Subject: Radio-controlled submarine for hire and sale

We hire out radio-controlled boats at holiday parks and sell the same boats in our shops. We now need a model submarine that dives and rises without headway. It should look like a small working submarine, with deck and tower. We expect to take 3,000 a year.

Our lockers take 900 × 350 × 300 mm, and counter staff should lift no more than 9 kg. The boats run in chlorinated pools and fresh lakes up to 5 m deep; the hull must bear 10 m (1 bar). From the command to dive, it should be under within two minutes. On the surface we want half a metre a second. A hire lasts 0.6 hours, at an average of 25 W from 12 V.

Guests are not gentle. They drive nose first into walls, and carry boats by whatever sticks out: allow 30 N down near the tip of the forward planes and of the fixed tail surfaces. Closed boats stand in the sun and get 30 K warmer than when they were shut. If the radio signal is lost or the battery runs low, the boat should come up by itself.

It must work with our four-channel 40 MHz transmitters and our chargers, which have a 5.5 × 2.1 mm plug. It carries our 100 g camera, looking ahead: 40 mm wide, 30 high and 25 long, with a 1/4-20 UNC socket underneath. Our mechanics must be able to change worn parts with hand tools.

The price ex works should stay below 380 euros. The maker is a plastics moulder with a small metal shop. Its presses take nothing longer than 550 mm, and its assembly staff work with hand tools and do no welding.

---

**What the hire trade asks of the boat**

1. **Load cases.** At 10 m the water presses with 1 bar. A knock puts 30 N near a plane's tip. In the sun the hull's air gains about 10 kPa, and a full ballast bag adds about 7. One hire takes 25 W × 0.6 h = 15 Wh.

**Keeping water out of a boat that must look like a boat**

2. **A flooded shell round a dry cylinder.** The alternative is one watertight hull. The barrel alone, 160 mm across and 467 mm long, displaces 9.4 litres, so it would need 9.4 kg to submerge and breaks the 9 kg limit. Its lengthwise seam would also need a seal. A free-flooding ABS shell carries deck, tower and windows, and only a 130 mm cylinder stays dry.

3. **Tube.** Extruded polycarbonate has a 5 mm wall. As a long tube it would buckle at E/(4(1−ν²))·(t/r)³ = 666 MPa × (5/62.5)³ = 0.34 MPa, over three times the load. The ends are bored to 122 mm, because an extruded bore is not true enough for O-rings. A 3 mm cord over a 117 mm groove is squeezed from 3 to 2.5 mm.

4. **Ends that follow the heat.** Four stainless tie rods hold the bulkheads. Polycarbonate grows more than steel, so rubber buffers sit behind the rear lugs, pressing with about 45 N each, and 85 N when 30 K warmer. The warm air and a full bag push with 0.017 MPa × 11,690 mm² = 200 N, against 4 × 85 = 340 N. A saddle and a yoke in a groove round the tube lock the rods to it, so the front end stays closed when the rear bulkhead comes out.

**Sinking on the spot**

5. **Roller pump and soft bag.** A piston tank for 300 ml with a 60 mm bore needs 106 mm of stroke and as much again for its spindle, plus a fine bore. The bag's box is 112 mm long. The pump moves about 1 ml a turn at 230 rpm, so 300 ml take about 80 s. At 5 m the water asks for 0.05 MPa × 1,000 mm³/2π = 8 N·mm; the gear motor gives 120, mostly for rolling the hose. A roller always pinches the hose, so no valve is needed.

6. **Weight and trim.** I estimate 8.0 kg against 8.1 litres: 140 g afloat with the bag empty, 160 g heavy with 300 ml in it. Four sawn steel bars of 0.56 kg lie in the keel. Discs of 24 g in four open pockets correct scatter and level the boat. Four more replace the camera when none is carried.

7. **Knowing when the bag is full.** The controller stops on the rise of air pressure. As a second stop, the bag lifts a hinged lid, whose foot presses a switch, and a broken lead reads as full.

**Driving and steering through a wet wall**

8. **Propulsion.** At 0.5 m/s, drag is roughly ½ × 1,000 × 0.5² × 0.026 m² × 0.5 = 1.6 N, or 0.8 W. A brushed 540-class motor gives about 0.02 N·m at 3,400 rpm, or 7 W, so a propeller of 12% efficiency suffices. The 40 mm propeller turns in a ring that guards its tips. An Oldham coupling takes up offset; a bronze bush and a plastic tail bush carry the 4 mm shaft, and a pressure seal keeps the water out. Collars take thrust both ways into the rear bulkhead.

9. **Steering.** If the propeller's 2.3 m/s pitch speed strikes a 40 × 44 mm patch of rudder, the force is ½ × 1,000 × 2.3² × 0.00176 = 4.7 N. At 22 mm that is 0.10 N·m, against 0.13 steady and 0.33 peak from a standard servo. Both servos stay dry; short shafts rise through O-rings, and wire rods run outside to rudder and stern planes.

10. **Bow planes set by hand.** A third servo would need another seal and a fifth channel, which the transmitters lack. A rubber liner on the stalk holds the setting with about 0.2 N·m. The stalk is 4 mm hardened stainless: 30 N × 108 mm to the saddle's edge over 6.28 mm³ gives 516 MPa, which soft bar would not bear.

**Power and wires**

11. **Battery.** A 12 V, 2.3 Ah sealed lead-acid battery holds 27.6 Wh nominal. Lithium would be lighter, but this boat needs weight anyway, and lead-acid is cheaper. It may give off hydrogen, so it is charged with the dome off. Traces can also gather in the closed hull, where brushed motors spark, so a catalyst pellet must bind them; its size has to be worked out, and its life tested beside the silicone hoses, whose vapour can poison it. That need is missed: the model has no pellet yet, and the boat isn't released without one.

12. **Looms.** Power runs along one edge of the tray and signals along the other, tied down. No wire crosses a moving joint. Switch and charging sockets stand in the front hand hole, beside the camera.

**Making 3,000 a year**

- Shells, bulkheads, tray, control surfaces and rubber bumper are moulded; at this volume the moulds pay. Nose collar and tail cone are separate, so the shell is only 486 mm long and suits the presses.
- On the mouldings, turning, milling and reaming are kept to seats that seal or run true: bulkhead spigots, glands, tail bush seat, pump race. A few cross holes are drilled.
- Shafts, tie rods and fittings are turned, and the pushrods bent from spring wire. The motor bracket is cut and bent aluminium, the lifting eye stainless sheet; trim discs are stamped.
- Motors, servos, battery, seals, hoses and fasteners are bought.

**Putting it together and opening it again**

- Fit bush, standoffs and nipple to the rear bulkhead, then the bracket with motor, shaft and servos. The steering shafts line it up before it is screwed fast.
- Bolt on the tray and wire it, slide the cylinder over it, fit the buffers, plug in the switch and close the dome.
- Close the shells round cylinder and keel weights; add deck, tower with lifting eye, tail, linkages, collar with bumper, and bow planes.
- To charge, slacken six dome screws, turn the ring to its keyholes and lift it off with the dome.
- For battery or pump hose, unplug the switch, take out the camera, remove the tail and the rear bulkhead's six screws, and draw the chassis out aft.

**Check against the brief**

- Size: met; 781 × 290 × 280 mm, and 290 mm high in its cradle, against 900 × 350 × 300.
- Mass: met when drained; 7.8 kg specified, about 8.0 kg trimmed, against 9. Straight from the water it weighs 13 kg, a miss until larger drains empty it as it is raised.
- Look, with deck and tower: met.
- 10 m: tube met, 0.34 MPa against 0.1; bulkheads, dome and seals to be tested.
- Diving at 5 m, within two minutes: to be tested; about 80 s expected.
- Half a metre a second: to be tested.
- 0.6 h at 25 W: to be tested. It takes 54% of the nominal charge, a thin margin at this current, so the capacity at which a worn battery is replaced has to be worked out.
- 12 V and the 5.5 × 2.1 mm plug: met. The buyer must still say whether the chargers suit sealed lead-acid, and their polarity.
- Transmitter: channels and band met; range at 5 m to be tested.
- Camera: room met; 43 mm between fences, and a 6.6 mm hole for its 1/4-20 UNC screw, which the model lacks and must get. With the lens in the middle of its face, it sees about 40° upward and 45° to each side; a wider lens also shows the bumper. The switch's leads bend round it, and it must come out before the chassis is drawn aft, since the switch's tags hang 5 mm below its top.
- 30 N knocks: stalk met at 516 MPa, if its drawing calls for 420 hardened to yield above 1,000; tailplane met at about 10 MPa across its screw line, loaded at the aft corner, against ABS's 40. Plane hubs, jaws and washer seats to be tested.
- Wall bumps: to be tested. The dome stands 9 mm ahead of the collar, for the camera's view. Left bare, it would strike first, and an estimated 1,000 N would put about 34 MPa into the rear bulkhead's ears, close to ABS's limit. So a ring of soft rubber, cemented over the collar's mouth, reaches 7 mm past the dome. The same 1,000 N press it in by 1,000 × 16/(2.5 MPa × 3,100 mm²) = 2 mm and go into the shell. The ears then only stop the cylinder, 4 kg of the 13 that the boat weighs with the water in it: 310 N, or about 10 MPa. The end of a pole can still reach the dome and bring back the 34 MPa, so the ears must be thickened.
- 30 K of sun: end force met with fresh buffers, 340 N against 200; what warm rubber loses with time has to be worked out. Seals to be tested.
- Coming up by itself: to be tested with the controller. With a blown fuse the pinched hose keeps the boat down, and someone must fetch it. So that nobody dives for it, a steel hoop over the tower leaves 15 mm above the cap for a hooked pole. Guests will carry the boat by it. Hung from the tower's 2.5 mm roof, the wet boat's 130 N would put about 28 MPa into the ABS, and twice that in a jerk, so the hoop's feet lie under the tower's four screws and pull on the deck's sides. The hoop itself bends with 65 N × 17 mm over 10.7 mm³, or 104 MPa, half of what 304 bears; the same jerk takes up all of it, so the sheet must be 2.5 mm or quarter-hard. It is to be tested at 5 m, and with the whole wet boat hanging from it.
- Chlorinated water: to be tested on plated, galvanised and stainless pieces; the hardened 420 of the stalk and the free-cutting 303 of the shaft resist it less than 304.
- Hand tools: met, with a soldering iron for the leads of motors, sockets and fill switch, but a battery change means taking the tail off.
- 3,000 a year and the maker's limits: met by the moulded pieces, none over 550 mm, and an assembly that is screwed, pressed and cemented by hand.
- Price: not costed; quotes must show it below 380 euros before release. Hand-set bow planes, lead-acid battery, sawn weights and little machining serve it.

Two further risks stay open: every charge opens a seal, whose life must be tested to set when it is changed, and on its 41 mm wide sole the boat tips at a slope of about 12°. Its 8.0 kg could fall on a child, so a cradle, not yet in the model, must lie in every box, and ashore the boat stands in it: a block of closed-cell polyethylene foam, 240 mm wide, 300 long and 60 high, with a slot for the keel, 56 wide and 50 deep, from end to end. The keel itself is 46 wide, but its trim studs stand out to 27 mm on one side and its bolts to 28.5 on the other, 55.5 in all. With the centre of gravity 107 mm up and 120 mm to each side, the boat would tip at 48°; as foam gives, that is to be tested on a slope. The slot's 10 mm floor leaves 10 mm of the locker's height.

design.py (build123d, millimetres) builds the pieces and their assembly, and ends with product, the parts list, where each made piece names the folder of its shop programs. Its other words: bodies: what moves as one, the first standing still; joins: how the copies of a body hold; joints: a tree, each at 0 in the pose drawn; stops: copies that meet at the end of a range; loops: pins that close a linkage; followers: pushed along until they touch; order: each copy with the way it comes from, and how far; show: about six seconds of the product at work; yearly: how many are made in a year; spec: the ratings, loads, sizes and flows of such a product; drives: what moves each axis; tools: tool points with their payload; balances: it walks, flies, swims or balances; harnesses: wires and cables with their ends, holds and runs, cut to length. Part 1 of 4:

FILE: design.py
"""Neptune SB-1: a radio-controlled, static-diving model submarine.

X runs aft from the nose, Y to starboard, Z up. Heights count from the hull's axis.
"""
import functools
import math

from build123d import *


def tan(degrees):
    return math.tan(math.radians(degrees))


def clock(radius, degrees):
    """y and z of a place on a circle round the hull's axis, counted from the top toward starboard."""
    return radius * math.sin(math.radians(degrees)), radius * math.cos(math.radians(degrees))


# Hull
AXIS_H = 133  # axis above the keel's sole
HULL_R = 80
WALL = 2.5
PLATE = 3  # fins, planes and frames
DRAFT = 1
PLAY = 0.2  # between mouldings
RELIEF = 1  # window frames and belly panel stand proud by this
MOUTH_X, BOW_SEAM, TAIL_SEAM = 14, 88, 555
LIP_LINE, LIP_BORE_R = [(69, 75.9), (78, 76.8), (BOW_SEAM, HULL_R - WALL - PLAY)], 73.8  # the collar slides over this lip and butts on the shells
COLLAR_LINE = [(MOUTH_X, 67), (50, 76), (BOW_SEAM, HULL_R)]
BUMPER_X, BUMPER_R, BUMPER_LIP = -2, 62, 8  # it reaches past the dome, whose flange passes through it for charging
COLLAR_SCREW_X, COLLAR_SCREW_R, COLLAR_NUT_R = 75, 78.7, 73.6
NUTS = {3: (5.5, 2.4), 4: (7, 3.2)}  # ISO 4032: across flats, height
PORT_X, PORT_W, PORT_L, PORT_PEG_Y = 51, 23, 40, 25
PORT_ANGLES = (0, 90, 180, 270)
WINDOW_XS, WINDOW_Z, WINDOW_HALF, WINDOW_PIN = (226, 329, 432), -3, 35, 41
SLOTS = [(224, 51, 11, 17), (422, 49, 12, 20)]  # x, z, length, height
RIB_XS, RIB_T = (140, 277, 380, 477), 2  # cradle the tube
ANCHOR_Y, ANCHOR_T, ANCHOR_L, SHELL_FLANGE_R = 70.5, 4.5, 10, 67  # the rear bulkhead is bolted to the shells, and passes out through their aft flange
ANCHOR_EAR_T, ANCHOR_RIB_Z, ANCHOR_RIB_T = 6.5, 9.6, 2.4  # two ribs a side spread the pull of that bolt
STRINGER_ZS = (-36, -20, 14, 32)  # beside the windows
WEIGHT_L, WEIGHT_W, WEIGHT_H, WEIGHT_Z = 48, 40, 40, -108.5  # bright drawn bar, h11
WEIGHT_PLAY, WEIGHT_BORE, WEIGHT_BOSS_D = 0.5, 12.5, 12.2  # the keel bolts clamp boss on boss, through the weights
KEEL_X, KEEL_W = 303, WEIGHT_W + 2 * (WEIGHT_PLAY + WALL)  # brings the centre of gravity under the centre of buoyancy
KEEL_ROWS = [(-62, 426, 84), (-82, 384, KEEL_W), (3 - AXIS_H, 344, KEEL_W), (0.2 - AXIS_H, 338, KEEL_W - 5), (-AXIS_H, 303, 5.6)]  # z, length, width; the boat stands on the sole
WEIGHT_XS = [KEEL_X + (k - 1.5) * (WEIGHT_L + 1) for k in range(4)]
KEEL_SEAT_Y = KEEL_W / 2 - 1.5  # bolt heads and nuts are sunk
TRIM_D, TRIM_T, TRIM_BORE, TRIM_STUD_L, TRIM_Z = 32, 4, 6.6, 54, -106  # discs of 24 g
TRIM_XS = [KEEL_X + side * (2 * WEIGHT_L + 23) for side in (-1, 1)]  # open pockets in both flanks of the keel set weight and level
TRIM_COUNT = 2  # in each pocket, which takes four: 170 g of trim each way

# Deck and tower
DECK_X, DECK_Z, DECK_EDGE_Z, DECK_HALF, DECK_LEAN = 320, 85, 83.5, 42, 4
FOREDECK = [(96, 30, 78.5, 71), (113, 35, 81, 74.5), (130, 39, 83, 79), (147, 41, 84.5, 82.5), (164, DECK_HALF, DECK_Z, DECK_EDGE_Z)]  # x, half width, crown, edge
AFTDECK = [(470, DECK_HALF, DECK_Z, DECK_EDGE_Z), (487, 42, 84.5, 82), (504, 42, 83, 77), (521, 42, 81, 70.5), (538, 42, 78, 64)]
COVE_R, COVE_ANGLE = 9, 46  # the deck's sides blend into the barrel
FORE_HATCH_X, FORE_HATCH_HALF = 136, 23
DECK_SLOT_AT, DECK_SLOT_L, DECK_SLOT_W = (126, 32), 14, 3  # beside the fore hatch, to starboard only
AFT_HATCH_X, AFT_HATCH_HALF = 497, 38
HUMP_A, HUMP_B, HUMP_H = 133, 35, 7
HUMP_LUG_L, HUMP_LUG_W, HUMP_BAR_L = 30, 19, 8
END_VENT_XS, END_VENT_HALF = (HUMP_A - 7.5, HUMP_A - 2), 8
VENT_XS = [DECK_X + step for step in (-66, -33, 33, 66)]
DECK_SCREW_Z = 75
COVER_SCREW_XS, COVER_SCREW_Y, COVER_TAB_Y = (DECK_X - 86, DECK_X + 86), 42.3, 19
TOWER_SCREW_XS, TOWER_SCREW_Y = (DECK_X - 16, DECK_X + 16), 44.8
TOWER_Z, CAP_Z, CAP_D, CAP_NECK_D = 118, 130, 38, 26
LIFT_T, LIFT_W = 2, 16  # the lifting eye, a hoop over the tower
LIFT_LINE = [(TOWER_SCREW_Y + LIFT_T / 2, 71), (TOWER_SCREW_Y + LIFT_T / 2, 98), (16, 146)]

# Tail
CONE_LINE = [(TAIL_SEAM, HULL_R), (561, 78), (692, 8)]
CONE_TIP_X, CONE_LIP = 699, 3
CONE_SCREW_R, CONE_SCREW_ANGLES = 70, (55, 125, 235, 305)
TAIL_T, LEDGE_T = 4, 4
TAIL_Z = -TAIL_T / 2
TAIL_SCREWS = [(628, 51), (675, 25.5)]
TAIL_HALF, TAIL_LUG_Y = 104, (36, 45)
RING_X, RING_L, RING_R = 701, 18, 25
FIN_H, FIN_ARM_Z, PIN_L = 42, 36, 14
FIN_SCREW_X, FIN_SCREW_Z = 661, 27.5

# Axes
STOCK_D, STOCK_FLAT, STOCK_GRIP = 4, 3.5, 14  # stalk, joiner and propeller shaft
PROP_SEAT_D, PROP_SEAT_FLAT = 3, 2.5  # the propeller shaft's stepped end
CROSS_PIN_D, CROSS_PIN_L = 1.5, 8  # through each bow plane's hub
PLANE_SCREW_D, PLANE_SEAT_Z = 2, 3.6  # each stern plane is screwed to the joiner from below
PIVOT_D, PIVOT_L, PIVOT_THREAD, PIVOT_RELIEF_D, PIVOT_AF, PIVOT_HEAD = 2, 6.5, 3, 2.3, 4, 1.5  # the rudder turns on the plain tips of two pins that screw into the fins
BOW_X, BOW_Z, BOW_ROOT_Y, BOW_RANGE = 169, 69, 89, 20
STERN_X, STERN_ROOT_Y, STERN_RANGE = 724, TAIL_LUG_Y[1] + PLAY, 30
RUDDER_X, RUDDER_CHORD, RUDDER_RANGE = 735, 44, 35
RUDDER_SET = 20  # to starboard
HORN_Z = 29
ARM = 15  # every steering arm and horn
ROD_D, HORN_HOLE = 2, 2.05

# Pressure cylinder
TUBE_D, TUBE_STOCK_BORE, TUBE_BORE, TUBE_X0, TUBE_X1 = 130, 120, 122, 127, 490  # the seal bores take 1 a side out of the extruded tube
SPIGOT_D, SPIGOT_L, GROOVE_D, GROOVE_W, GROOVE_AT = 121.8, 15, 117, 4, 7  # a greased 3 mm cord, squeezed by a sixth
CUP_R, CUP_BORE_R, CUP_WALL, CUP_FLAT_Z, FLANGE_R = 60.3, 57, 4, 54, 65.5
FRONT_X, REAR_X, HAND_HOLE_D = 70, 549, 82
END_RIB_ANGLES = (0, 28, 90, 120, 150, 210, 240, 270, 332)
TIE_AT, TIE_D, TIE_STUD_L, TIE_TAP_L, POST_L = 49, 7, 14, 9, 35
LUG_W, LUG_TIP, GUSSET_T, GUSSET_L = 15, 5, 2.4, 20
BUFFER_D, BUFFER_L, BUFFER_SQUEEZE = 9, 4, 0.8  # rubber behind each rear lug presses with about 45 N, and 85 N when the tube is 30 K warmer
TIE_END_X, TIE_END_D, TIE_END_L = TUBE_X1 + CUP_WALL + BUFFER_L - BUFFER_SQUEEZE, 6, 9  # the rear lugs slide on the rods' ends
TIE_L = TIE_END_X - BOW_X
TIE_RODS = [(y, z) for z in (TIE_AT, -TIE_AT) for y in (-TIE_AT, TIE_AT)]
KEY_D = 128  # saddle and yoke lie in this groove round the tube, and lock it to the tie rods
DOME_X, DOME_R, DOME_FLANGE, DOME_FLANGE_D, DOME_SEAL_D = 5, 45.5, 4, 120, 90
DOME_GROOVE_W, DOME_GROOVE_H, PORT_SEAT_D, PORT_SEAT_H = 2.8, 1.55, 10, 1.15
DOME_RING_T, DOME_RING_D, DOME_RING_BORE = 2, 120, 95
DOME_PILOT_R, DOME_PILOT_L = 43, 3  # centres the dome before it meets its seal
DOME_SCREW_R, DOME_SCREW_ANGLES = 54, range(30, 360, 60)
KEYHOLE_D, KEYHOLE_W, KEYHOLE_TURN = 6.4, 3.4, 8  # ring and dome pass over the heads of the slackened screws
DOME_SCREWS = [clock(DOME_SCREW_R, angle) for angle in DOME_SCREW_ANGLES]
SWITCH_X, SWITCH_D, SWITCH_L, SWITCH_W, SWITCH_H = 105, 12, 29, 17.5, 20
SWITCH_PIVOT, SWITCH_TILT, SWITCH_TAB = 8, 13, 7
SWITCH_Z = CUP_FLAT_Z - CUP_WALL + 0.5
SWITCH_RIB_Y, SWITCH_RIB_L, SWITCH_RIB_T = 8.5, 19, 2  # the switch's case is clamped on these
STEER_X, STEER_Y, STEER_D, GLAND_Z, KEEPER_T = 524, 16, 8, 60, 1
ARM_Z, ARM_H = GLAND_Z + KEEPER_T + PLAY, 7
STEER_Z0, STEER_Z1, STEER_SEAL_Z, STEER_TOP_D, STEER_FLAT = 40, ARM_Z + ARM_H - 1.5, 56, 6, 5.5
BUSH_D, BUSH_L, BUSH_FLANGE = 8, 8, 2
TAIL_BUSH_D, TAIL_BUSH_L, TAIL_BUSH_FLANGE, TAIL_BUSH_OVERSIZE = 5.5, 6, 0.75, 0.05  # a plastic bush with the diameters of ISO 3547, sold oversize for an H7 seat
SEAL_D, SEAL_L = 12, 6
NIPPLE_Y, NIPPLE_THREAD_L, NIPPLE_BORE, HOSE_Z = 38, 12, 2.8, 26
HEX_AF, HEX_H = 13, 4
SPLINE_D, SPLINE_ROOT, SPLINE_L, KEEPER_W = 5.9, 5.4, 3.4, 12  # the standard servo's 25-tooth spline
SPLINE_PLAY, SPLINE_PILOT, SPLINE_MOUTH, SPLINE_RELIEF = 0.01, 5.3, 7, 1.5  # a push fit, with a lead-in and room for the broach's chips
STOP_Y, STOP_D, STOP_L = 14, 2, 10  # the stalk's stop pin
CLAMP_T, CLAMP_HALF, CLAMP_SCREWS = 4, 32, [(-27, 63.5), (0, 75.5), (27, 63.5)]
LINER_Y, LINER_D, LINER_L, LINER_SEAT_D = -16, 6, 12, 5.7  # the closed jaws squeeze its wall by 15%: about 0.2 N m

# Chassis
TRAY_Z, TRAY_HALF, TRAY_X0, TRAY_X1, MOTOR_BAY_X = -2.5, 56, 98, 460, 411  # its top face
CAMERA_X, CAMERA_HALF, CAMERA_DISCS = 70, 24, 4
FRAME_XS, FRAME_R, FRAME_BORE_R, FRAME_HOLE_Z = (146, 351, 440), 59.3, 53, 49
SOCKET_X, SOCKET_Y, SOCKET_Z, SOCKET_PITCH = 68, 29, 9, 16  # the sockets of switch and charger stand in the hand hole, beside the camera
PANEL_T, PANEL_DRAFT, PANEL_Y = 4.5, 0.55, 36
PANEL_HOLES = [(-1, 0, 8.2), (1, 0, 8.2), (-1, -SOCKET_PITCH / 2, 1.7), (-1, SOCKET_PITCH / 2, 1.7)]  # side, height over the socket, diameter
GIRDER_Y, GIRDER_T, GIRDER_LINE = 41, 2.2, [(152, -13), (270, -32), (TRAY_X1 - 2, -32)]  # they carry the chassis while it hangs on the rear bulkhead
BRACKET_X, BRACKET_T = 475, 2  # aft face of its web
SHELF_HALF, SHELF_X, SHOULDER_Z = 31, 544, 19
CHEEK_X, CHEEK_Y, CHEEK_ZS = 421, GIRDER_Y + GIRDER_T / 2 - 0.05, (-27, -7)  # inner face
CHEEK_BOLTS = [(x, sum(CHEEK_ZS) / 2) for x in (427, 452)]
CHEEK_LINE = [*[(CHEEK_X, z) for z in CHEEK_ZS], (TRAY_X1, CHEEK_ZS[1]), (TRAY_X1 + 5, SHOULDER_Z)]  # behind the tray it rises past the upper standoff
STANDOFFS, STANDOFF_L = [(y, z) for z in (12, -21) for y in (-35, 35)], 60
DRIVE_CAP_AT, PUMP_CAP_AT = 9.15, 8.15  # suppression capacitors, from each motor tag to the can
MOTOR_X, MOTOR_L, MOTOR_SCREW_Y, MOTOR_PILOT_D, MOTOR_SHAFT_D = BRACKET_X - BRACKET_T, 50, 12.5, 13, 3.175  # face of the 540 class
COUPLING_X, HUB_L, CROSS_L, CROSS_PLAY = 478.5, 7.5, 5.4, 0.3  # Oldham coupling: two hubs and a cross disc
COLLAR_D, COLLAR_L = 10, 5
SHAFT_X0, SHAFT_X1 = COUPLING_X + HUB_L + CROSS_L + 2 * CROSS_PLAY, 718.5
WASHER_T, SMALL_WASHER_T, DISC_T = 0.8, 0.5, 1.5
WASHER_X, DISC_X = REAR_X - BUSH_L - BUSH_FLANGE - WASHER_T, REAR_X + SEAL_L
THRUST_XS = (WASHER_X - PLAY / 2 - COLLAR_L, DISC_X + DISC_T + PLAY / 2)  # collars on both sides of the rear bulkhead
PROP_X, PROP_L, PROP_D, PROP_PITCH, PROP_HUB_D = 702, 11, 40, 41, 9
SERVO_Z, SERVO_L, SERVO_W, SERVO_NOSE = 28, 40.4, 20, 10.1  # standard servo
SERVO_EAR, GROMMET_T = 2.5, 1.5
SHELF_Z = SERVO_Z - GROMMET_T
SERVO_HOLES = [(STEER_X + x, side * STEER_Y + y) for side in (-1, 1) for x in (-34.85, 14.65) for y in (-5, 5)]
BATTERY_X, BATTERY_L, BATTERY_W, BATTERY_H, BATTERY_PLAY = 116, 178, 61, 35, 0.5
BATTERY_Z = TRAY_Z - WALL - BATTERY_PLAY  # its top face
BATTERY_STOP = (BATTERY_X - 3.5, 8)  # a post under the tray keeps the battery against its pad
PAD_T, PAD_SQUEEZE = 3, 0.8
TROUGH_X0, TROUGH_X1, TROUGH_T = 150, BATTERY_X + BATTERY_L + PAD_T - PAD_SQUEEZE, 2
BAG_X, BAG_L, BAG_W, BAG_H, SPOUT_Y = 234, 112, 80, 40, 22  # the box holds 335 ml of the bag's 400, so the film stays slack
BOX_T, LID_T, LID_Z, LID_LUG_Y = 2.2, 2.5, TRAY_Z + BAG_H, (13, 16)
LID_HINGE = (BAG_X + BAG_L + 4.5, 0, LID_Z + LID_T / 2)
PUMP_X, PUMP_Y, PUMP_Z, PUMP_H = 388, -12, 7.5, 28
RACE_R, RACE_Z, RACE_STOCK, GEARBOX_SEAT_D = 20, 10, 0.55, 12  # race and gearbox seat are cut in one set-up
PUMP_BACK, PUMP_FLARE, PUMP_PILOT_L = 24, 1.6, 1.5
PUMP_EARS, PUMP_MOTOR_OFF = [(-27, 12), (19, -19)], 7
PUMP_MOTOR_HOLES = [(x, y - PUMP_MOTOR_OFF) for x, y in (clock(15.5, 60 * k) for k in range(6))]
PUMP_MOTOR_SCREWS = [(x, -y) for x, y in PUMP_MOTOR_HOLES[1::4]]  # the gearbox lies to starboard of its shaft
ROTOR_Z, ROTOR_T, ROTOR_D, ROLLER_PIN_D, ROLLER_PIN_L = 7, 6, 39, 3, 20
ROLLER_AT, ROLLER_D, ROLLER_BORE = 12, 11, 3.05  # the rollers close 3.2 of hose wall to 2.5; a thin hose (0.2), plays (0.1) and scatter (0.15) leave 0.25 of that squeeze
ROLLER_L = 11.7  # from disc to cap, so that the flattened hose can't leave the nip
ROTOR_CAP_Z = ROTOR_Z + ROTOR_T + ROLLER_L + 0.3
JOURNAL_D, JOURNAL_L, JOURNAL_Z = 6, 12, 21.3  # a steel pin in the rotor's hub runs in the cover
PUMP_FLAT_Z, PUMP_FLOOR = 9, 3.4  # the gearbox takes screws no deeper than 3
ROLLERS = [clock(ROLLER_AT, 120 * k) for k in range(3)]
HOSE_D, PUMP_HOSE_D, HOSE_BORE = 6, 7.2, 4  # about 1 ml a turn: the bag fills in 80 s
HOSE_WRAP, HOSE_BEND_R, HOSE_BEND_XS = RACE_R - PUMP_HOSE_D / 2, 35, (432, 460)
ELBOW_Y, ELBOW_ARM, ELBOW_NECK_D, ELBOW_FLANGE, ELBOW_BORE = SPOUT_Y - PUMP_Y, 4, 5.4, 1.5, 2.6  # two flanged elbows anchor the pump's hose in the housing's wall
BOARD_X, BOARD_Z, BOARD_L, BOARD_T, BOARD_HOLE_IN = 184, 5.5, 60, 1.6, 3.5
SPEED_Y, SPEED_W, BALLAST_Y, BALLAST_W = -28, 32, 16, 50
FILL_X, FILL_Z, FILL_PITCH, FILL_T, FILL_TOP = BAG_X - 9, 33, 9.5, 6.4, 7.3
LEVER_HINGE, LEVER_L, LEVER_T, LEVER_LIFT = (-8.6, 7.6, FILL_T / 2), 16, 0.3, 12.5
LEVER_TIP = LEVER_HINGE[1] + LEVER_L * math.sin(math.radians(LEVER_LIFT)) + LEVER_T / 2
LID_STROKE = 3.6  # the lid's foot lays the lever flat, 7.6 from the switch's holes; it trips between 9.6 and 8.0
RECEIVER_X, RECEIVER_Y, FUSE_X, FUSE_Y = 121, 30, 124, -14
RECEIVER_H, CHANNEL_XS = 14, [15 - 2.8 * k for k in range(4)]
LOOM_Y, TIE_XS, PUMP_WAY, SIGNAL_WAY = 48.5, (180, 250, 320, 385), (372, -33), (420, 33)


def peg(at, way, d, length, draft=0):
    """A round boss or core pin that narrows along its way by the draft."""
    plane = Plane(origin=at, z_dir=way)
    return Solid.make_cone(d / 2, d / 2 - length * tan(draft), length, plane) if draft else Solid.make_cylinder(d / 2, length, plane)


def brick(xs, ys, zs):
    return Solid.make_box(xs[1] - xs[0], ys[1] - ys[0], zs[1] - zs[0], Plane((xs[0], ys[0], zs[0])))


def prism(plane, points, depth, draft=0, corner=0):
    """An outline, extruded with draft."""
    with BuildPart() as body:
        with BuildSketch(plane) as outline:
            with BuildLine():
                Polyline(*points, close=True)
            make_face()
            if corner:
                fillet(outline.vertices(), corner)
        extrude(amount=depth, dir=plane.z_dir, taper=draft)
    return body.part


def about_x(points):
    """A body of revolution from (x, radius) corners."""
    with BuildPart() as body:
        with BuildSketch():
            Polygon(*points, align=None)
        revolve(axis=Axis.X)
    return body.part


def about_z(points):
    """A body of revolution from (radius, z) corners."""
    with BuildPart() as body:
        with BuildSketch(Plane.XZ):
            Polygon(*points, align=None)
        revolve(axis=Axis.Z)
    return body.part


def d_pin(plane, d, over_flat, length, draft=0):
    """A round with one flat, which faces the plane's x."""
    with BuildPart() as pin:
        with BuildSketch(plane):
            Circle(d / 2)
            with Locations((over_flat, 0)):
                Rectangle(d, d, mode=Mode.SUBTRACT)
        extrude(amount=length, taper=draft)
    return pin.part


def nut_pocket(plane, d):
    """Holds a nut by its flats; it is open along the plane's x."""
    flats, high = NUTS[d]
    half, side = flats / 2 + 0.02, flats / 2 * tan(30)
    return prism(plane, [(-2 * side - 0.1, 0), (-side, -half), (flats, -half - 0.1), (flats, half + 0.1), (-side, half)], high + PLAY)


def tapped(at, way, d, depth):
    """A blind thread with the drilled hole beyond it."""
    pitch = PITCHES[d]
    return [peg(at, way, d, depth), peg(at, way, d - pitch, depth + 2 * pitch)]


def both_sides(points):
    """A half outline with its mirror image."""
    return [*points, *[(-u, v) for u, v in reversed(points)]]


PITCHES = {2: 0.4, 3: 0.5, 4: 0.7, 6: 1, 8: 1, 12: 1}
AFT, AHEAD, STARBOARD, PORT, UP, DOWN = (1, 0, 0), (-1, 0, 0), (0, 1, 0), (0, -1, 0), (0, 0, 1), (0, 0, -1)


# ---------------------------------------------------------------- flooded shell

def deck_section(x, half, crown, edge, inset):
    """Outside, each side runs out into the barrel through a cove."""
    foot, y, top = 50, half - inset, edge - inset
    start = min(top - 6, math.sqrt(HULL_R ** 2 - half ** 2) + 3.2)
    with BuildSketch(Plane.YZ.offset(x)) as section:
        with BuildLine():
            if inset:
                side = Line((y, top), (y + (top - foot) * tan(DECK_LEAN), foot))
            else:
                upright = Line((y, top), (y + (top - start) * tan(DECK_LEAN), start))
                cove = JernArc(upright @ 1, upright % 1, COVE_R, COVE_ANGLE)
                side = Line(cove @ 1, ((cove @ 1).X, foot))
            mirror(about=Plane.YZ)
            Line(side @ 1, (-(side @ 1).X, foot))
            ThreePointArc((y, top), (0, crown - inset), (-y, top))
        make_face()
        fillet(section.vertices().group_by(Axis.Y)[-1], 5 - inset)
    return section.sketch.face()


@functools.cache
def deck_body(inset=0):
    with BuildPart() as deck:
        extrude(deck_section(*FOREDECK[-1], inset), AFTDECK[0][0] - FOREDECK[-1][0], dir=AFT)
        for rows in (FOREDECK, AFTDECK):
            loft([deck_section(*row, inset) for row in rows])
    return deck.part


def keel_body(inset=0):
    with BuildPart() as keel:
        for (z, length, width), rise in zip(KEEL_ROWS, (0.4, 0.4, 0.5, 1, 1)):
            with BuildSketch(Plane((KEEL_X, 0, z + rise * inset))):
                SlotOverall(length - 2 * inset, max(width - 2 * inset, 5))
        loft(ruled=True)
    return keel.part


def trim_pockets(grow=0):
    return [peg((x, grow - WALL, TRIM_Z), PORT, TRIM_D + 1 + 2 * grow, KEEL_W / 2, -DRAFT) for x in TRIM_XS]


@functools.cache
def shell_room():
    inner = HULL_R - WALL
    with BuildPart() as room:
        add(about_x([(PORT_X, 0), (PORT_X, LIP_BORE_R), (COLLAR_SCREW_X - 4, LIP_BORE_R), (BOW_SEAM + 2, inner - 2.5), (BOW_SEAM + 4, inner), (TAIL_SEAM + 5, inner), (TAIL_SEAM + 5, 0)]))
        add(deck_body(WALL))
        add(keel_body(WALL))
        add(trim_pockets(WALL), mode=Mode.SUBTRACT)
        add([peg((x, -KEEL_W / 2, WEIGHT_Z), STARBOARD, WEIGHT_BOSS_D, KEEL_W / 2, 0.6) for x in WEIGHT_XS], mode=Mode.SUBTRACT)
    return room.part


@functools.cache
def shell_hatches():
    """The three openings along the deck's middle."""
    with BuildPart() as hatches:
        with BuildSketch(Plane.XY.offset(62)):
            with Locations((FORE_HATCH_X - 40, 0)):
                SlotOverall(80, 2 * FORE_HATCH_HALF)
            Rectangle(2 * (BOW_SEAM - 2), 2 * HULL_R, mode=Mode.SUBTRACT)  # the lip closes ahead of it, under the collar
        extrude(amount=40)
        add(prism(Plane.XY.offset(62), [(AFT_HATCH_X, 5), (AFT_HATCH_X + 1, 2 - AFT_HATCH_HALF), (TAIL_SEAM + 12, -AFT_HATCH_HALF), (TAIL_SEAM + 12, 5)], 40, corner=4))
        with BuildSketch(Plane((DECK_X, 0, 80))):
            Ellipse(HUMP_A - 3, HUMP_B - 8)
        extrude(amount=22)
    return hatches.part


def window_outline(grow=0):
    """Straight above and below, with pointed arches at its ends."""
    shoulder, high, tip = 16, 12 + grow, WINDOW_HALF + 1.2 * grow
    with BuildSketch() as outline:
        with BuildLine():
            for v in (-1, 1):
                Line((-shoulder, v * high), (shoulder, v * high))
                for u in (-1, 1):
                    TangentArc((u * shoulder, v * high), (u * tip, 0), tangent=(u, 0))
        make_face()
        fillet(outline.vertices().filter_by(lambda corner: abs(corner.Y) < 1), 3 + grow)
    return outline.sketch


def shell_openings():
    """Windows with their two slanted bars and a pin hole at each tip, flood slots and the stalk's slot."""
    with BuildPart() as openings:
        for x in WINDOW_XS:
            with BuildSketch(Plane((x, -HULL_R - 2, WINDOW_Z), AHEAD, STARBOARD)):
                add(window_outline())
                for side in (-1, 1):
                    with Locations((side * 15.3, 0)):
                        Rectangle(5.2, 32, rotation=-side * 21, mode=Mode.SUBTRACT)
                    with Locations((side * WINDOW_PIN, 0)):
                        Circle(1.4)
            extrude(amount=8, dir=STARBOARD, taper=3)
        with BuildSketch(Plane.XZ.offset(72)):
            for x, z, length, height in SLOTS:
                with Locations((x, z)):
                    RectangleRounded(length, height, 2.5)
            with Locations((BOW_X, BOW_Z - 3)):
                SlotOverall(16, 12, rotation=90)
        extrude(amount=-38, taper=DRAFT)
    return openings.part


def collar_nut_seats():
    """Each of the collar's nuts is shut in between the two shells."""
    pockets = [nut_pocket(Plane((COLLAR_SCREW_X, 0, side * COLLAR_NUT_R), STARBOARD, (0, 0, -side)), 3) for side in (-1, 1)]
    return [*pockets, *[peg((COLLAR_SCREW_X, 0, side * HULL_R), (0, 0, -side), 3.2, 12) for side in (-1, 1)]]


def anchor_pin():
    return peg((TUBE_X1 - ANCHOR_L - 1, -ANCHOR_Y, 0), AFT, 4.2, 2 * ANCHOR_L, -0.55)


def anchor_block():
    """A cross wall with a nut ahead of it, between two ribs that run from the last cradle to the aft flange."""
    root = HULL_R - WALL + 0.5
    with BuildPart() as block:
        with BuildSketch(Plane((0, -root, 0), AFT, STARBOARD)):
            with Locations((RIB_XS[-1], 0)):
                with GridLocations(0, 2 * ANCHOR_RIB_Z, 1, 2):
                    Rectangle(TAIL_SEAM - CONE_LIP - 1 - RIB_XS[-1], ANCHOR_RIB_T, align=(Align.MIN, Align.CENTER))
            with Locations((TUBE_X1 + 0.05, 0)):
                Rectangle(ANCHOR_T, 2 * ANCHOR_RIB_Z, align=(Align.MAX, Align.CENTER))
                Rectangle(ANCHOR_L, NUTS[4][0] + 2 * RIB_T, align=(Align.MAX, Align.CENTER))
        extrude(amount=root - FLANGE_R - 0.7, taper=0.55)
        add([nut_pocket(Plane((TUBE_X1 - ANCHOR_T, -ANCHOR_Y, 0), STARBOARD, AHEAD), 4), anchor_pin()], mode=Mode.SUBTRACT)
    return block.part


@functools.cache
def make_port_shell():
    inner, tube = HULL_R - WALL, TUBE_D / 2 + PLAY / 2
    with BuildPart() as shell:
        # raised window frames and belly panel
        for x in WINDOW_XS:
            extrude(Plane((x, -74, WINDOW_Z), AFT, PORT) * window_outline(3), 10, dir=PORT, taper=3)
        add(prism(Plane.XZ.offset(-1), [(100, -100), (550, -100), (480, -24), (170, -24)], 90, DRAFT, corner=15))
        add(peg((0, 0, 0), AFT, 2 * (HULL_R + RELIEF), TAIL_SEAM), mode=Mode.INTERSECT)
        # barrel with the collar's lip, deck and keel
        add(about_x([(LIP_LINE[0][0], 0), *LIP_LINE, (BOW_SEAM, HULL_R - 0.7), (BOW_SEAM + 0.7, HULL_R), (TAIL_SEAM - 0.5, HULL_R), (TAIL_SEAM, HULL_R - 0.5), (TAIL_SEAM, 0)]))
        add(deck_body())
        add(keel_body())
        add(shell_room(), mode=Mode.SUBTRACT)
        split(bisect_by=Plane.XZ, keep=Keep.TOP)
        # ribs between the tie rods, and the flange for the tail cone's screws
        for x in RIB_XS:
            add(about_x([(x - RIB_T / 2, inner + 1), (x - RIB_T / 2 + 0.2, tube), (x + RIB_T / 2 - 0.2, tube), (x + RIB_T / 2, inner + 1)]) & prism(Plane.YZ, [(-10, -40), (-10, 40), (-90, 44), (-90, -44)], TAIL_SEAM))
        for z in STRINGER_ZS:
            y = -math.sqrt(inner ** 2 - z ** 2)
            add(prism(Plane.YZ.offset(RIB_XS[0]), [(y - 1, z - 0.8), (y + 3.5, z - 0.6), (y + 3.5, z + 0.6), (y - 1, z + 0.8)], RIB_XS[-1] - RIB_XS[0]))
        flange = TAIL_SEAM - CONE_LIP
        ring = about_x([(flange - 4.4, inner + 1), (flange - 4, SHELL_FLANGE_R), (flange, SHELL_FLANGE_R), (flange, inner + 1)])
        for side in (-1, 1):
            add(ring & prism(Plane.YZ, [(-55.5, side * ANCHOR_RIB_Z), (-55.5, side * 42), (-90, side * 44), (-90, side * ANCHOR_RIB_Z)], TAIL_SEAM))
        add(anchor_block())
        for angle in CONE_SCREW_ANGLES[2:]:
            y, z = clock(CONE_SCREW_R, angle)
            add(prism(Plane((flange, y - 12, z), AHEAD, STARBOARD), [(1, -2.7), (10, -2.7), (10, 2.7), (1, 2.7)], 14.5, DRAFT) & peg((0, 0, 0), AFT, 2 * inner + 1, TAIL_SEAM))
            add(peg((flange, y, z), AHEAD, 1.7, 8), mode=Mode.SUBTRACT)
        # collar screws
        for side in (-1, 1):
            add(prism(Plane.XZ, [(COLLAR_SCREW_X + u, side * z) for u, z in both_sides([(5.4, COLLAR_NUT_R - 4), (5.4, HULL_R)])], 29, -DRAFT) & collar_body(WALL))
        add(collar_nut_seats(), mode=Mode.SUBTRACT)
        # deck screws
        for x in COVER_SCREW_XS:
            add(peg((x, 1 - DECK_HALF, DECK_SCREW_Z), STARBOARD, 7, DECK_HALF - 1 - COVER_TAB_Y, 0.6))
            add(peg((x, -COVER_SCREW_Y, DECK_SCREW_Z), STARBOARD, 3.6, COVER_SCREW_Y - COVER_TAB_Y, 0.6), mode=Mode.SUBTRACT)
            add(peg((x, -COVER_SCREW_Y, DECK_SCREW_Z), PORT, 6, 2), mode=Mode.SUBTRACT)
        for x in TOWER_SCREW_XS:
            add(peg((x, 1 - DECK_HALF, DECK_SCREW_Z), STARBOARD, 6.4, 6, DRAFT))
            add(peg((x, -TOWER_SCREW_Y, DECK_SCREW_Z), STARBOARD, 2.3, 11), mode=Mode.SUBTRACT)
        # keel bolts and drains
        for x in WEIGHT_XS:
            add([peg((x, 0, WEIGHT_Z), PORT, 5.2, KEEL_W, -0.55), peg((x, -KEEL_SEAT_Y, WEIGHT_Z), PORT, 10, 2)], mode=Mode.SUBTRACT)
        add(trim_pockets() + [peg((x, 0, TRIM_Z), PORT, TRIM_BORE, WALL) for x in TRIM_XS], mode=Mode.SUBTRACT)
        for x in WEIGHT_XS[1:]:
            add(peg((x - WEIGHT_L / 2, 0, -AXIS_H), UP, 5, 4), mode=Mode.SUBTRACT)
        add(shell_hatches(), mode=Mode.SUBTRACT)
        add(shell_openings(), mode=Mode.SUBTRACT)
    return shell.part


def deck_slot():
    with BuildPart() as slot:
        with BuildSketch(Plane((*DECK_SLOT_AT, 73))):
            SlotOverall(DECK_SLOT_L, DECK_SLOT_W)
        extrude(amount=40, taper=-DRAFT)
    return slot.part


def make_starboard_shell():
    with BuildPart() as shell:
        add(make_port_shell())
        mirror(about=Plane.XZ, mode=Mode.REPLACE)
        add(deck_slot(), mode=Mode.SUBTRACT)
    return shell.part


def hump_body(inset=0):
    """A spindle, of which the deck shows an oval cap."""
    rise = HUMP_H - 0.3
    radius = (HUMP_B ** 2 + rise ** 2) / (2 * rise)
    axis_z, reach = DECK_Z + HUMP_H - radius, 1.2 * HUMP_A
    top, end = radius - inset, radius - inset - 1.2 ** 2 * (HUMP_H - 1.3)
    with BuildPart() as hump:
        with BuildSketch(Plane((DECK_X, 0, axis_z))):
            with BuildLine():
                ThreePointArc((-reach, end), (0, top), (reach, end))
                Polyline((reach, end), (reach, 0), (-reach, 0), (-reach, end))
            make_face()
        revolve(axis=Axis((0, 0, axis_z), AFT))
    return hump.part


def cover_pins():
    return [peg((x, side * (COVER_TAB_Y - 9), DECK_SCREW_Z), (0, side, 0), 2.3, 60) for side in (-1, 1) for x in COVER_SCREW_XS]


def make_deck_cover():
    with BuildPart() as cover:
        add(hump_body())
        with BuildSketch(Plane((DECK_X, 0, DECK_EDGE_Z))):
            Ellipse(HUMP_A, HUMP_B)
        extrude(amount=2 * HUMP_H, mode=Mode.INTERSECT)
        with BuildSketch(Plane((DECK_X, 0, DECK_EDGE_Z))):  # end lugs
            with GridLocations(2 * HUMP_A, 0, 2, 1):
                RectangleRounded(HUMP_LUG_L, HUMP_LUG_W, 3)
        extrude(amount=4.5, taper=5)
        with BuildSketch(Plane((DECK_X, 0, DECK_EDGE_Z + 4.5))):  # a raised bar across each lug's end
            with GridLocations(2 * HUMP_A + HUMP_LUG_L - HUMP_BAR_L - 1.2, 0, 2, 1):
                RectangleRounded(HUMP_BAR_L, HUMP_LUG_W - 1.2, 2.5)
        extrude(amount=1.4, taper=25)
        add(deck_body(), mode=Mode.SUBTRACT)
        add(hump_body(WALL), mode=Mode.SUBTRACT)
        for x in COVER_SCREW_XS:  # tabs for the side screws
            for side in (-1, 1):
                with BuildSketch(Plane((x, side * (COVER_TAB_Y - 4), DECK_Z + 2))):
                    Rectangle(7, 8.2)
                    Rectangle(7, 1.6, mode=Mode.SUBTRACT)
                extrude(amount=-16.5, dir=UP, taper=0.6)
        add(cover_pins(), mode=Mode.SUBTRACT)
        with BuildSketch(Plane.XY.offset(DECK_Z + HUMP_H + 1)):
            with Locations(*[(x, 0) for x in VENT_XS]):
                Polygon((0, -16), (5, -8), (5, 8), (0, 16), (-5, 8), (-5, -8), align=None)
            chord, tip = END_VENT_XS
            for side in (-1, 1):  # the end vents follow the oval's tips
                with BuildLine():
                    arch = ThreePointArc((DECK_X + side * chord, -side * END_VENT_HALF), (DECK_X + side * tip, 0), (DECK_X + side * chord, side * END_VENT_HALF))
                    Line(arch @ 1, arch @ 0)
                make_face()
        extrude(amount=-10, taper=2, mode=Mode.SUBTRACT)
    return cover.part


def tower_section(inset=0):
    """Half of the bridge, whose legs lie on the deck's sides."""
    foot, side = 71, DECK_HALF + WALL - inset
    return [(side + (DECK_EDGE_Z - foot) * tan(DECK_LEAN), foot), (side, DECK_EDGE_Z), (38 - 0.9 * inset, 107 - 0.6 * inset), (24 - 0.4 * inset, TOWER_Z - inset)]


def tower_body(inset=0):
    with BuildPart() as body:
        with BuildSketch(Plane.YZ) as arch:
            Polygon(*both_sides(tower_section(inset)), align=None)
            fillet(arch.vertices().filter_by(lambda corner: corner.Y > 100), 9 - inset)
        extrude(amount=32, both=True)
    return body.part


def tower_pins(side):
    return [peg((x - DECK_X, side * (TOWER_SCREW_Y - 4), DECK_SCREW_Z), (0, side, 0), 3.2, 40) for x in TOWER_SCREW_XS]


def make_tower():
    with BuildPart() as tower:
        add(prism(Plane.XY.offset(60), both_sides([(18, -50), (18, -37), (27, -23), (27, 23), (18, 37), (18, 50)]), 62, DRAFT))
        add(prism(Plane.XZ.offset(-50), both_sides([(28, 65), (16.5, 106)]), 100))  # the legs spread toward their feet
        add(tower_body(), mode=Mode.INTERSECT)
        add(brick((-30, 30), (-TOWER_SCREW_Y, TOWER_SCREW_Y), (60, TOWER_Z + 2)), mode=Mode.INTERSECT)  # flats for the lifting eye's feet
        add(tower_body(WALL), mode=Mode.SUBTRACT)
        add(peg((0, 0, TOWER_Z), DOWN, CAP_NECK_D + PLAY, WALL), mode=Mode.SUBTRACT)
        add(tower_pins(-1) + tower_pins(1), mode=Mode.SUBTRACT)
    return tower.part


def make_lifting_eye():
    """Its feet lie under the tower's screws, so the boat hangs from the deck's sides and not from the tower's roof."""
    outside = TOWER_SCREW_Y + LIFT_T
    with BuildPart() as eye:
        add(prism(Plane.XZ.offset(-outside), both_sides([(20, 71), (20, 80)]), 2 * outside, corner=3))
        add(brick((-21, 21), (-TOWER_SCREW_Y, TOWER_SCREW_Y), (70, 81)), mode=Mode.SUBTRACT)
        with BuildSketch(Plane.YZ):
            with BuildLine():
                FilletPolyline(*both_sides(LIFT_LINE), radius=2 * LIFT_T)
            trace(line_width=LIFT_T)
        extrude(amount=LIFT_W / 2, both=True)
        add([peg((x - DECK_X, -outside - 1, DECK_SCREW_Z), STARBOARD, 3.2, 2 * outside + 2) for x in TOWER_SCREW_XS], mode=Mode.SUBTRACT)
    return eye.part


def make_tower_cap():
    high, r, neck = CAP_Z - TOWER_Z, CAP_D / 2, CAP_NECK_D / 2
    with BuildPart() as cap:
        with BuildSketch(Plane.XZ) as section:
            Polygon((0, high - 2), (neck - 1.8, high - 2), (neck - 1.5, -WALL), (neck, -WALL), (neck, 0), (neck + 0.8, 0), (neck + 1, high - 2), (r - 2.2, high - 2), (r - 2, high - 7), (r, high - 7), (r - 0.3, high), (0, high), align=None)
            fillet(section.vertices().group_by(Axis.Y)[-1].sort_by(Axis.X)[-1], 2)
        revolve(axis=Axis.Z)
        with BuildSketch(Plane.XY.offset(high)):
            Circle(1.4)
            with PolarLocations(9.6, 8):
                Circle(1.4)
        extrude(amount=-2, mode=Mode.SUBTRACT)
    return cap.part


def collar_body(inset=0):
    line = [(x, r - inset) for x, r in COLLAR_LINE]
    with BuildPart() as body:
        with BuildSketch(Plane.XY.rotated((45, 0, 0))):
            with BuildLine():
                ThreePointArc(*line)
                Polyline(line[-1], (BOW_SEAM, 0), (MOUTH_X, 0), line[0])
            make_face()
        revolve(axis=Axis.X)
    return body.part


def port_oval(grow, draft, longer=0):
    """An oval plug through the collar's top, at its size where it meets the skin."""
    spread = 2 * grow + 28 * tan(draft)
    with BuildPart() as oval:
        with BuildSketch(Plane((PORT_X, 0, 60))):
            SlotOverall(PORT_L + longer + spread, PORT_W + spread, rotation=90)
        extrude(amount=50, taper=draft)
    return oval.part


def port_pegs(d):
    return [peg((PORT_X, side * PORT_PEG_Y, 60), UP, d, 20) for side in (-1, 1)]


def collar_pins(side):
    return [peg((COLLAR_SCREW_X, 0, side * z), (0, 0, side), d, 40) for d, z in ((3.2, COLLAR_SCREW_R - 4), (6, COLLAR_SCREW_R))]


def make_bow_collar():
    surround = collar_body(-0.6) & port_oval(4, 3, longer=8)
    with BuildPart() as collar:
        add(collar_body())
        with Locations(*[Rotation(angle, 0, 0) for angle in PORT_ANGLES]):
            add(surround)
            add([port_oval(0, -DRAFT), *port_pegs(2.7)], mode=Mode.SUBTRACT)
        add(collar_body(WALL), mode=Mode.SUBTRACT)
        add(collar_pins(1) + collar_pins(-1), mode=Mode.SUBTRACT)
    return collar.part


def make_bow_bumper():
    """A ring of soft rubber, 50 Shore A, whose two lips straddle the collar's edge."""
    heel = MOUTH_X + BUMPER_LIP
    lip = COLLAR_LINE[0][1] - WALL - PLAY
    with BuildPart() as bumper:
        add(about_x([(BUMPER_X, BUMPER_R), (BUMPER_X, BUMPER_R + 6), (MOUTH_X, BUMPER_R + 9), (heel, BUMPER_R + 10), (heel, BUMPER_R)]))
        add(collar_body(-0.05), mode=Mode.SUBTRACT)
        add(about_x([(MOUTH_X - 1, BUMPER_R), (MOUTH_X - 1, lip), (heel, lip), (heel, BUMPER_R)]))
    return bumper.part


def make_port_lens():
    with BuildPart() as lens:
        add([port_oval(-0.3, DRAFT), *port_pegs(2.5)])
        add(collar_body(0.5), mode=Mode.INTERSECT)
        add(collar_body(WALL + 0.05) & port_oval(3, 3, longer=10))  # flange, cemented behind the skin
        add(collar_body(WALL + 1.5), mode=Mode.SUBTRACT)
        add(collar_body(2) & port_oval(-2, 3), mode=Mode.SUBTRACT)
    return lens.part


def cone_r(x):
    (x0, r0), (x1, r1) = CONE_LINE[1:]
    return r0 + (r1 - r0) * (x - x0) / (x1 - x0)


def cone_body():
    lip = HULL_R - WALL - PLAY
    return about_x([(TAIL_SEAM - CONE_LIP, 0), (TAIL_SEAM - CONE_LIP, lip - 0.3), (TAIL_SEAM, lip), *CONE_LINE, (CONE_TIP_X, 6.5), (CONE_TIP_X, 0)])


def cone_room():
    return about_x([(TAIL_SEAM - CONE_LIP, 0), (TAIL_SEAM - CONE_LIP, 75.4), (561, 75.1), (CONE_TIP_X - BUSH_L, 5.7), (CONE_TIP_X - BUSH_L, 0)])


def cone_pins():
    """Screw wells and the cored hole for the tail bush."""
    floor = TAIL_SEAM - CONE_LIP + 2
    wells = [peg((floor, *clock(CONE_SCREW_R, angle)), AFT, 5, 40, -0.6) for angle in CONE_SCREW_ANGLES]
    mouths = [peg((570, *clock(CONE_SCREW_R, angle)), AFT, 7, 24, -0.6) for angle in CONE_SCREW_ANGLES]
    return [*wells, *mouths, peg((CONE_TIP_X - BUSH_L, 0, 0), AFT, TAIL_BUSH_D - 0.8, 20, -DRAFT)]


def fin_screw_holes(side, d, depth):
    return peg((FIN_SCREW_X, 0, side * (FIN_SCREW_Z - depth)), (0, 0, side), d, 60)


def fin_screw_bosses():
    """Inside the cone."""
    return [prism(Plane.YZ.offset(FIN_SCREW_X - 3.5), [(y, side * z) for y, z in both_sides([(2.8, FIN_SCREW_Z - 9.5), (2.8, FIN_SCREW_Z)])], 20, -DRAFT) for side in (-1, 1)]


def make_tail_cone(drilled=True):
    front = TAIL_SEAM - CONE_LIP
    with BuildPart() as cone:
        add(cone_body())
        add(prism(Plane.XY, [(588, -61), (604, -71), (698, -20.5), (698, 20.5), (604, 71), (588, 61)], LEDGE_T, DRAFT))  # ledges for the tailplanes
        add(cone_room() - [peg((front, *clock(CONE_SCREW_R, angle)), AFT, 8.4, 40, -DRAFT) for angle in CONE_SCREW_ANGLES] - fin_screw_bosses(), mode=Mode.SUBTRACT)
        add(cone_pins() + [fin_screw_holes(side, 2.3, 10) for side in (-1, 1)], mode=Mode.SUBTRACT)
        add([peg((566, 0, side * 68), (0, 0, side), 3, 12, -DRAFT) for side in (-1, 1)], mode=Mode.SUBTRACT)  # vent and drain
        for angle in CONE_SCREW_ANGLES:
            add(peg((front, *clock(CONE_SCREW_R, angle)), AFT, 2.4, 3), mode=Mode.SUBTRACT)
        with BuildSketch():
            with Locations(*[(x, side * y) for x, y in TAIL_SCREWS for side in (-1, 1)]):
                Circle(1.7)
        extrude(amount=LEDGE_T, mode=Mode.SUBTRACT)
        if drilled:
            add(peg((CONE_TIP_X, 0, 0), AHEAD, TAIL_BUSH_D, BUSH_L), mode=Mode.SUBTRACT)  # the tail bush's seat, reamed H7
    return cone.part


def make_tailplane():
    inner, outer = TAIL_LUG_Y
    edge, ring = STERN_X - 5, RING_R + PLAY
    with BuildPart() as plane:
        with BuildSketch() as outline:
            Polygon((600, cone_r(600) + 0.5), (690, cone_r(690) + 0.5), (RING_X - 3, 11), (RING_X - 1, ring), (edge - 2, ring), (edge - 2, inner), (STERN_X, inner), (STERN_X, outer), (edge, outer), (edge, TAIL_HALF), (630, TAIL_HALF), align=None)
            fillet(outline.vertices().group_by(Axis.Y)[-1], 3)
            with Locations(*TAIL_SCREWS):
                Circle(1.7, mode=Mode.SUBTRACT)
        extrude(amount=TAIL_T / 2, both=True)
        add(peg((STERN_X, inner, 0), STARBOARD, 9, outer - inner))  # the joiner's bearing
        add(peg((STERN_X, inner, 0), STARBOARD, STOCK_D + PLAY, outer - inner), mode=Mode.SUBTRACT)
    return plane.part


def fin_pins(side, d=PIVOT_D):
    return [peg((RUDDER_X, 0, side * (FIN_ARM_Z - 1)), (0, 0, side), d, 40)]


def ring_bore():
    return peg((RING_X, 0, 0), AFT, 2 * (RING_R - WALL), 60, -DRAFT)


def make_fin_ring(pin_hole=PIVOT_THREAD):
    with BuildPart() as fins:
        with BuildSketch(Plane.XZ) as outline:
            Polygon((668, 17), (690, 5), (CONE_TIP_X - 1, 5), (RING_X - 1, RING_R - 2), (RING_X + RING_L, RING_R - 2), (RING_X + RING_L + 3, FIN_ARM_Z), (RUDDER_X, FIN_ARM_Z), (RUDDER_X, FIN_H), (690, FIN_H), align=None)
            fillet(outline.vertices().group_by(Axis.Y)[-1].sort_by(Axis.X)[0], 20)
        extrude(amount=PLATE / 2, both=True)
        add(peg((RUDDER_X, 0, FIN_ARM_Z), UP, 6.4, FIN_H - FIN_ARM_Z))  # takes the rudder's pin
        toe, heel = FIN_SCREW_X - 3.5, FIN_SCREW_X + 15  # a tongue lies on the cone and takes a screw
        add(prism(Plane.XZ.offset(-3), [(toe, cone_r(toe)), (toe, FIN_SCREW_Z), (FIN_SCREW_X + 3, FIN_SCREW_Z), (FIN_SCREW_X + 5, cone_r(FIN_SCREW_X + 5) + 2), (heel, cone_r(heel) + 2), (heel, cone_r(heel))], 6))
        add(fin_screw_holes(1, 3.1, 6), mode=Mode.SUBTRACT)
        mirror(about=Plane.XY)
        add(about_x([(RING_X, RING_R - 3), (RING_X + 0.3, RING_R), (RING_X + RING_L - 0.3, RING_R), (RING_X + RING_L, RING_R - 3)]))
        add([ring_bore(), cone_body().moved(Pos(0.06, 0, 0)), *fin_pins(1, pin_hole), *fin_pins(-1, pin_hole)], mode=Mode.SUBTRACT)
    return fins.part


def rudder_pins(side):
    return [peg((0, 0, side * (FIN_ARM_Z - PIVOT_L - 0.5)), (0, 0, side), PIVOT_D + 0.1, 50)]


def make_rudder(drilled=True):
    notch = FIN_ARM_Z - PLAY
    with BuildPart() as rudder:
        with BuildSketch(Plane.XZ) as outline:
            Polygon((-5, -notch), (4.5, -notch), (4.5, -FIN_H), (RUDDER_CHORD, -FIN_H), (RUDDER_CHORD, FIN_H), (4.5, FIN_H), (4.5, notch), (-5, notch), align=None)
            fillet(outline.vertices().group_by(Axis.X)[-1], 8)
        extrude(amount=PLATE / 2, both=True)
        add(prism(Plane.XY.offset(HORN_Z), [(-4.2, 0), (27, 0), (5, -ARM - 4), (-3.5, -ARM - 4)], PLATE))  # horn
        if drilled:
            add(peg((0, -ARM, HORN_Z), UP, HORN_HOLE, PLATE), mode=Mode.SUBTRACT)
        for side in (-1, 1):
            add(peg((0, 0, side * notch), (0, 0, -side), 5.5, 8))
            add(rudder_pins(side), mode=Mode.SUBTRACT)
    return rudder.part


def plane_socket(length=STOCK_GRIP):
    return d_pin(Plane((0, STOCK_GRIP, 0), AFT, PORT), STOCK_D + 0.1, STOCK_FLAT + 0.1, length)


def dive_plane(corners, cross_hole):
    """A blade whose hub sits on the flat end of its stock."""
    with BuildPart() as blade:
        with BuildSketch() as outline:
            Polygon(*corners, align=None)
            fillet(outline.vertices().filter_by(lambda corner: corner.Y > 0), 2.5)
        extrude(amount=PLATE / 2, both=True)
        with BuildSketch():
            Polygon((0, 0), (4.2, 0), (4, STOCK_GRIP), (1, STOCK_GRIP + 4), (0, STOCK_GRIP + 4), align=None)
        revolve(axis=Axis.Y)
        add([plane_socket(), peg((0, STOCK_GRIP / 2, -5), UP, cross_hole, 10)], mode=Mode.SUBTRACT)
    return blade.part


def make_bow_plane():
    return dive_plane([(-15, 0), (6, 0), (35, 8), (22, 56), (-15, 56)], CROSS_PIN_D)


def make_stern_plane():
    span = TAIL_HALF - STERN_ROOT_Y
    with BuildPart() as plane:
        add(dive_plane([(-3.6, 0), (7, 0), (40, 12), (26, span), (-3.6, span)], PLANE_SCREW_D + PLAY))
        add([peg((0, STOCK_GRIP / 2, side * PLANE_SEAT_Z), (0, 0, side), 4.6, 1, -10) for side in (-1, 1)], mode=Mode.SUBTRACT)
    return plane.part


# ---------------------------------------------------------------- pressure cylinder

def seal_bore_line():
    """Distance from the tube's end and radius: lead-in, seal bore, and the ramp to the extruded bore."""
    bore = TUBE_BORE / 2
    return [(0, bore + 0.7), (2, bore), (SPIGOT_L + 1, bore), (SPIGOT_L + 3, TUBE_STOCK_BORE / 2)]


KEY_XS = (BOW_X - CLAMP_T - PLAY - TUBE_X0, BOW_X + PLAY - TUBE_X0)


def make_pressure_tube():
    length, outer = TUBE_X1 - TUBE_X0, TUBE_D / 2
    near, far = KEY_XS
    with BuildPart() as tube:
        with BuildSketch():
            Polygon(*seal_bore_line(), *[(length - u, r) for u, r in reversed(seal_bore_line())], (length, outer), (far, outer), (far, KEY_D / 2), (near, KEY_D / 2), (near, outer), (0, outer), align=None)
        revolve(axis=Axis.X)
    return tube.part


def make_tie_rod():
    r, end, tip = TIE_D / 2, TIE_END_D / 2, TIE_L + TIE_STUD_L
    with BuildPart() as rod:
        add(about_z([(0, 0), (end - 0.2, 0), (end, 0.5), (end, TIE_END_L), (r, TIE_END_L + 0.5), (r, TIE_L), (2, TIE_L), (2, tip - 0.5), (1.5, tip), (0, tip)]))
        add(tapped((0, 0, 0), UP, 4, TIE_TAP_L), mode=Mode.SUBTRACT)
    return rod.part


def spigot_line():
    """Distance from the flange and radius, from the spigot's lead-in over the seal groove."""
    r, root = SPIGOT_D / 2, GROOVE_D / 2
    far, near = GROOVE_AT + GROOVE_W / 2, GROOVE_AT - GROOVE_W / 2
    return [(SPIGOT_L, r - 0.7), (SPIGOT_L - 2, r), (far, r), (far, root), (near, root), (near, r), (0, r)]


def cup_room(flange_x, end_x):
    way = math.copysign(1, end_x - flange_x)
    mouth, floor = flange_x - way * SPIGOT_L, end_x - way * CUP_WALL
    roof = CUP_FLAT_Z - CUP_WALL
    with BuildPart() as room:
        add(peg((mouth, 0, 0), (way, 0, 0), 2 * CUP_BORE_R, abs(floor - mouth), 1.2))
        fillet(room.edges().filter_by(GeomType.CIRCLE).sort_by(SortBy.RADIUS)[0], 1.5)
        add(prism(Plane.XZ.offset(-50), [(flange_x, roof + 1.2), (floor, roof), (floor, 70), (flange_x, 70)], 100), mode=Mode.SUBTRACT)
    return room.part

def lug(flange_x, way, y, z, bore, thick=CUP_WALL):
    """An ear on a bulkhead's flange, with a gusset to the cup on each side of its screw."""
    root, half, corner = math.hypot(y, z) - CUP_R + 1.5, LUG_W / 2, 2.5 - LUG_TIP
    with BuildPart() as ear:
        add(prism(Plane.XY, [(root, -half), (root, half), (corner, half), (-LUG_TIP, 3), (-LUG_TIP, -3), (corner, -half)], thick + GUSSET_L, 0.55))
        add(prism(Plane.XY.offset(thick), both_sides([(20, GUSSET_T - half), (20, half - GUSSET_T)]), GUSSET_L + 1, -0.55), mode=Mode.SUBTRACT)
        add(prism(Plane.XZ.offset(-LUG_W), [(-LUG_TIP, thick + 0.5), (root, thick + GUSSET_L), (-LUG_TIP, 2 * GUSSET_L)], 2 * LUG_W), mode=Mode.SUBTRACT)
        add(peg((0, 0, 0), UP, bore, thick, -DRAFT), mode=Mode.SUBTRACT)
    return Plane((flange_x, y, z), (0, -y, -z), (way, 0, 0)) * ear.part


def cup(flange_x, end_x, lug_bore, stock):
    """What both bulkheads share: spigot, flange with tie-rod lugs, and a cup with a flat top. With stock, the spigot is as moulded."""
    way = math.copysign(1, end_x - flange_x)
    spigot = [(SPIGOT_L, SPIGOT_D / 2 + stock), (0, SPIGOT_D / 2 + stock + 0.15)] if stock else spigot_line()
    back = flange_x + way * CUP_WALL
    with BuildPart() as body:
        add(about_x([(back, 0), (back, CUP_R + 1), (back + way, CUP_R), (end_x - way, CUP_R - 0.6), (end_x, CUP_R - 1.6), (end_x, 0)]))
        split(bisect_by=Plane.XY.offset(CUP_FLAT_Z), keep=Keep.BOTTOM)
        add(about_x([(flange_x - way * SPIGOT_L, 0), *[(flange_x - way * u, r) for u, r in spigot], (flange_x, FLANGE_R), (back, FLANGE_R - 0.07), (back, FLANGE_R - 2), (back + 0.7 * way, 50), (back, 0)]))
        add([lug(flange_x, way, y, z, lug_bore) for y, z in TIE_RODS])
        add(cup_room(flange_x, end_x), mode=Mode.SUBTRACT)
    return body.part


def switch_ribs():
    """Level ribs under the drafted roof hold the main switch square to the face that its boot seals on."""
    ends = (SWITCH_X - SWITCH_RIB_L / 2, SWITCH_X + SWITCH_RIB_L / 2)
    return [brick(ends, (y - SWITCH_RIB_T / 2, y + SWITCH_RIB_T / 2), (SWITCH_Z, CUP_FLAT_Z - 1)) for y in (-SWITCH_RIB_Y, SWITCH_RIB_Y)]


def make_front_bulkhead(stock=0):
    with BuildPart() as bulkhead:
        add(cup(TUBE_X0, FRONT_X, 4.4, stock))
        add(switch_ribs())
        for y, z in DOME_SCREWS:  # blind bosses for M3 inserts
            add(peg((FRONT_X + CUP_WALL, y, z), AFT, 8, 6, 2))
            add(peg((FRONT_X, y, z), AFT, 4, 7.5), mode=Mode.SUBTRACT)
        add(peg((FRONT_X, 0, 0), AFT, HAND_HOLE_D, CUP_WALL, 5), mode=Mode.SUBTRACT)  # for the camera, and the fingers that reach plugs and fuse
        tip, bore = FRONT_X - DOME_PILOT_L, HAND_HOLE_D / 2
        add(about_x([(FRONT_X, bore), (tip, bore + 0.1), (tip, DOME_PILOT_R - 0.6), (tip + 1, DOME_PILOT_R - 0.05), (FRONT_X, DOME_PILOT_R)]))
        inner, outer = DOME_SEAL_D / 2, DOME_SEAL_D / 2 + DOME_GROOVE_W  # the dome's O-ring is stretched by 2% over this groove's inner wall, and stays there
        add(about_x([(FRONT_X, inner), (FRONT_X + DOME_GROOVE_H, inner), (FRONT_X + DOME_GROOVE_H, outer), (FRONT_X, outer)]), mode=Mode.SUBTRACT)
        add(peg((SWITCH_X, 0, CUP_FLAT_Z), DOWN, SWITCH_D + 0.3, 6, DRAFT), mode=Mode.SUBTRACT)
    return bulkhead.part
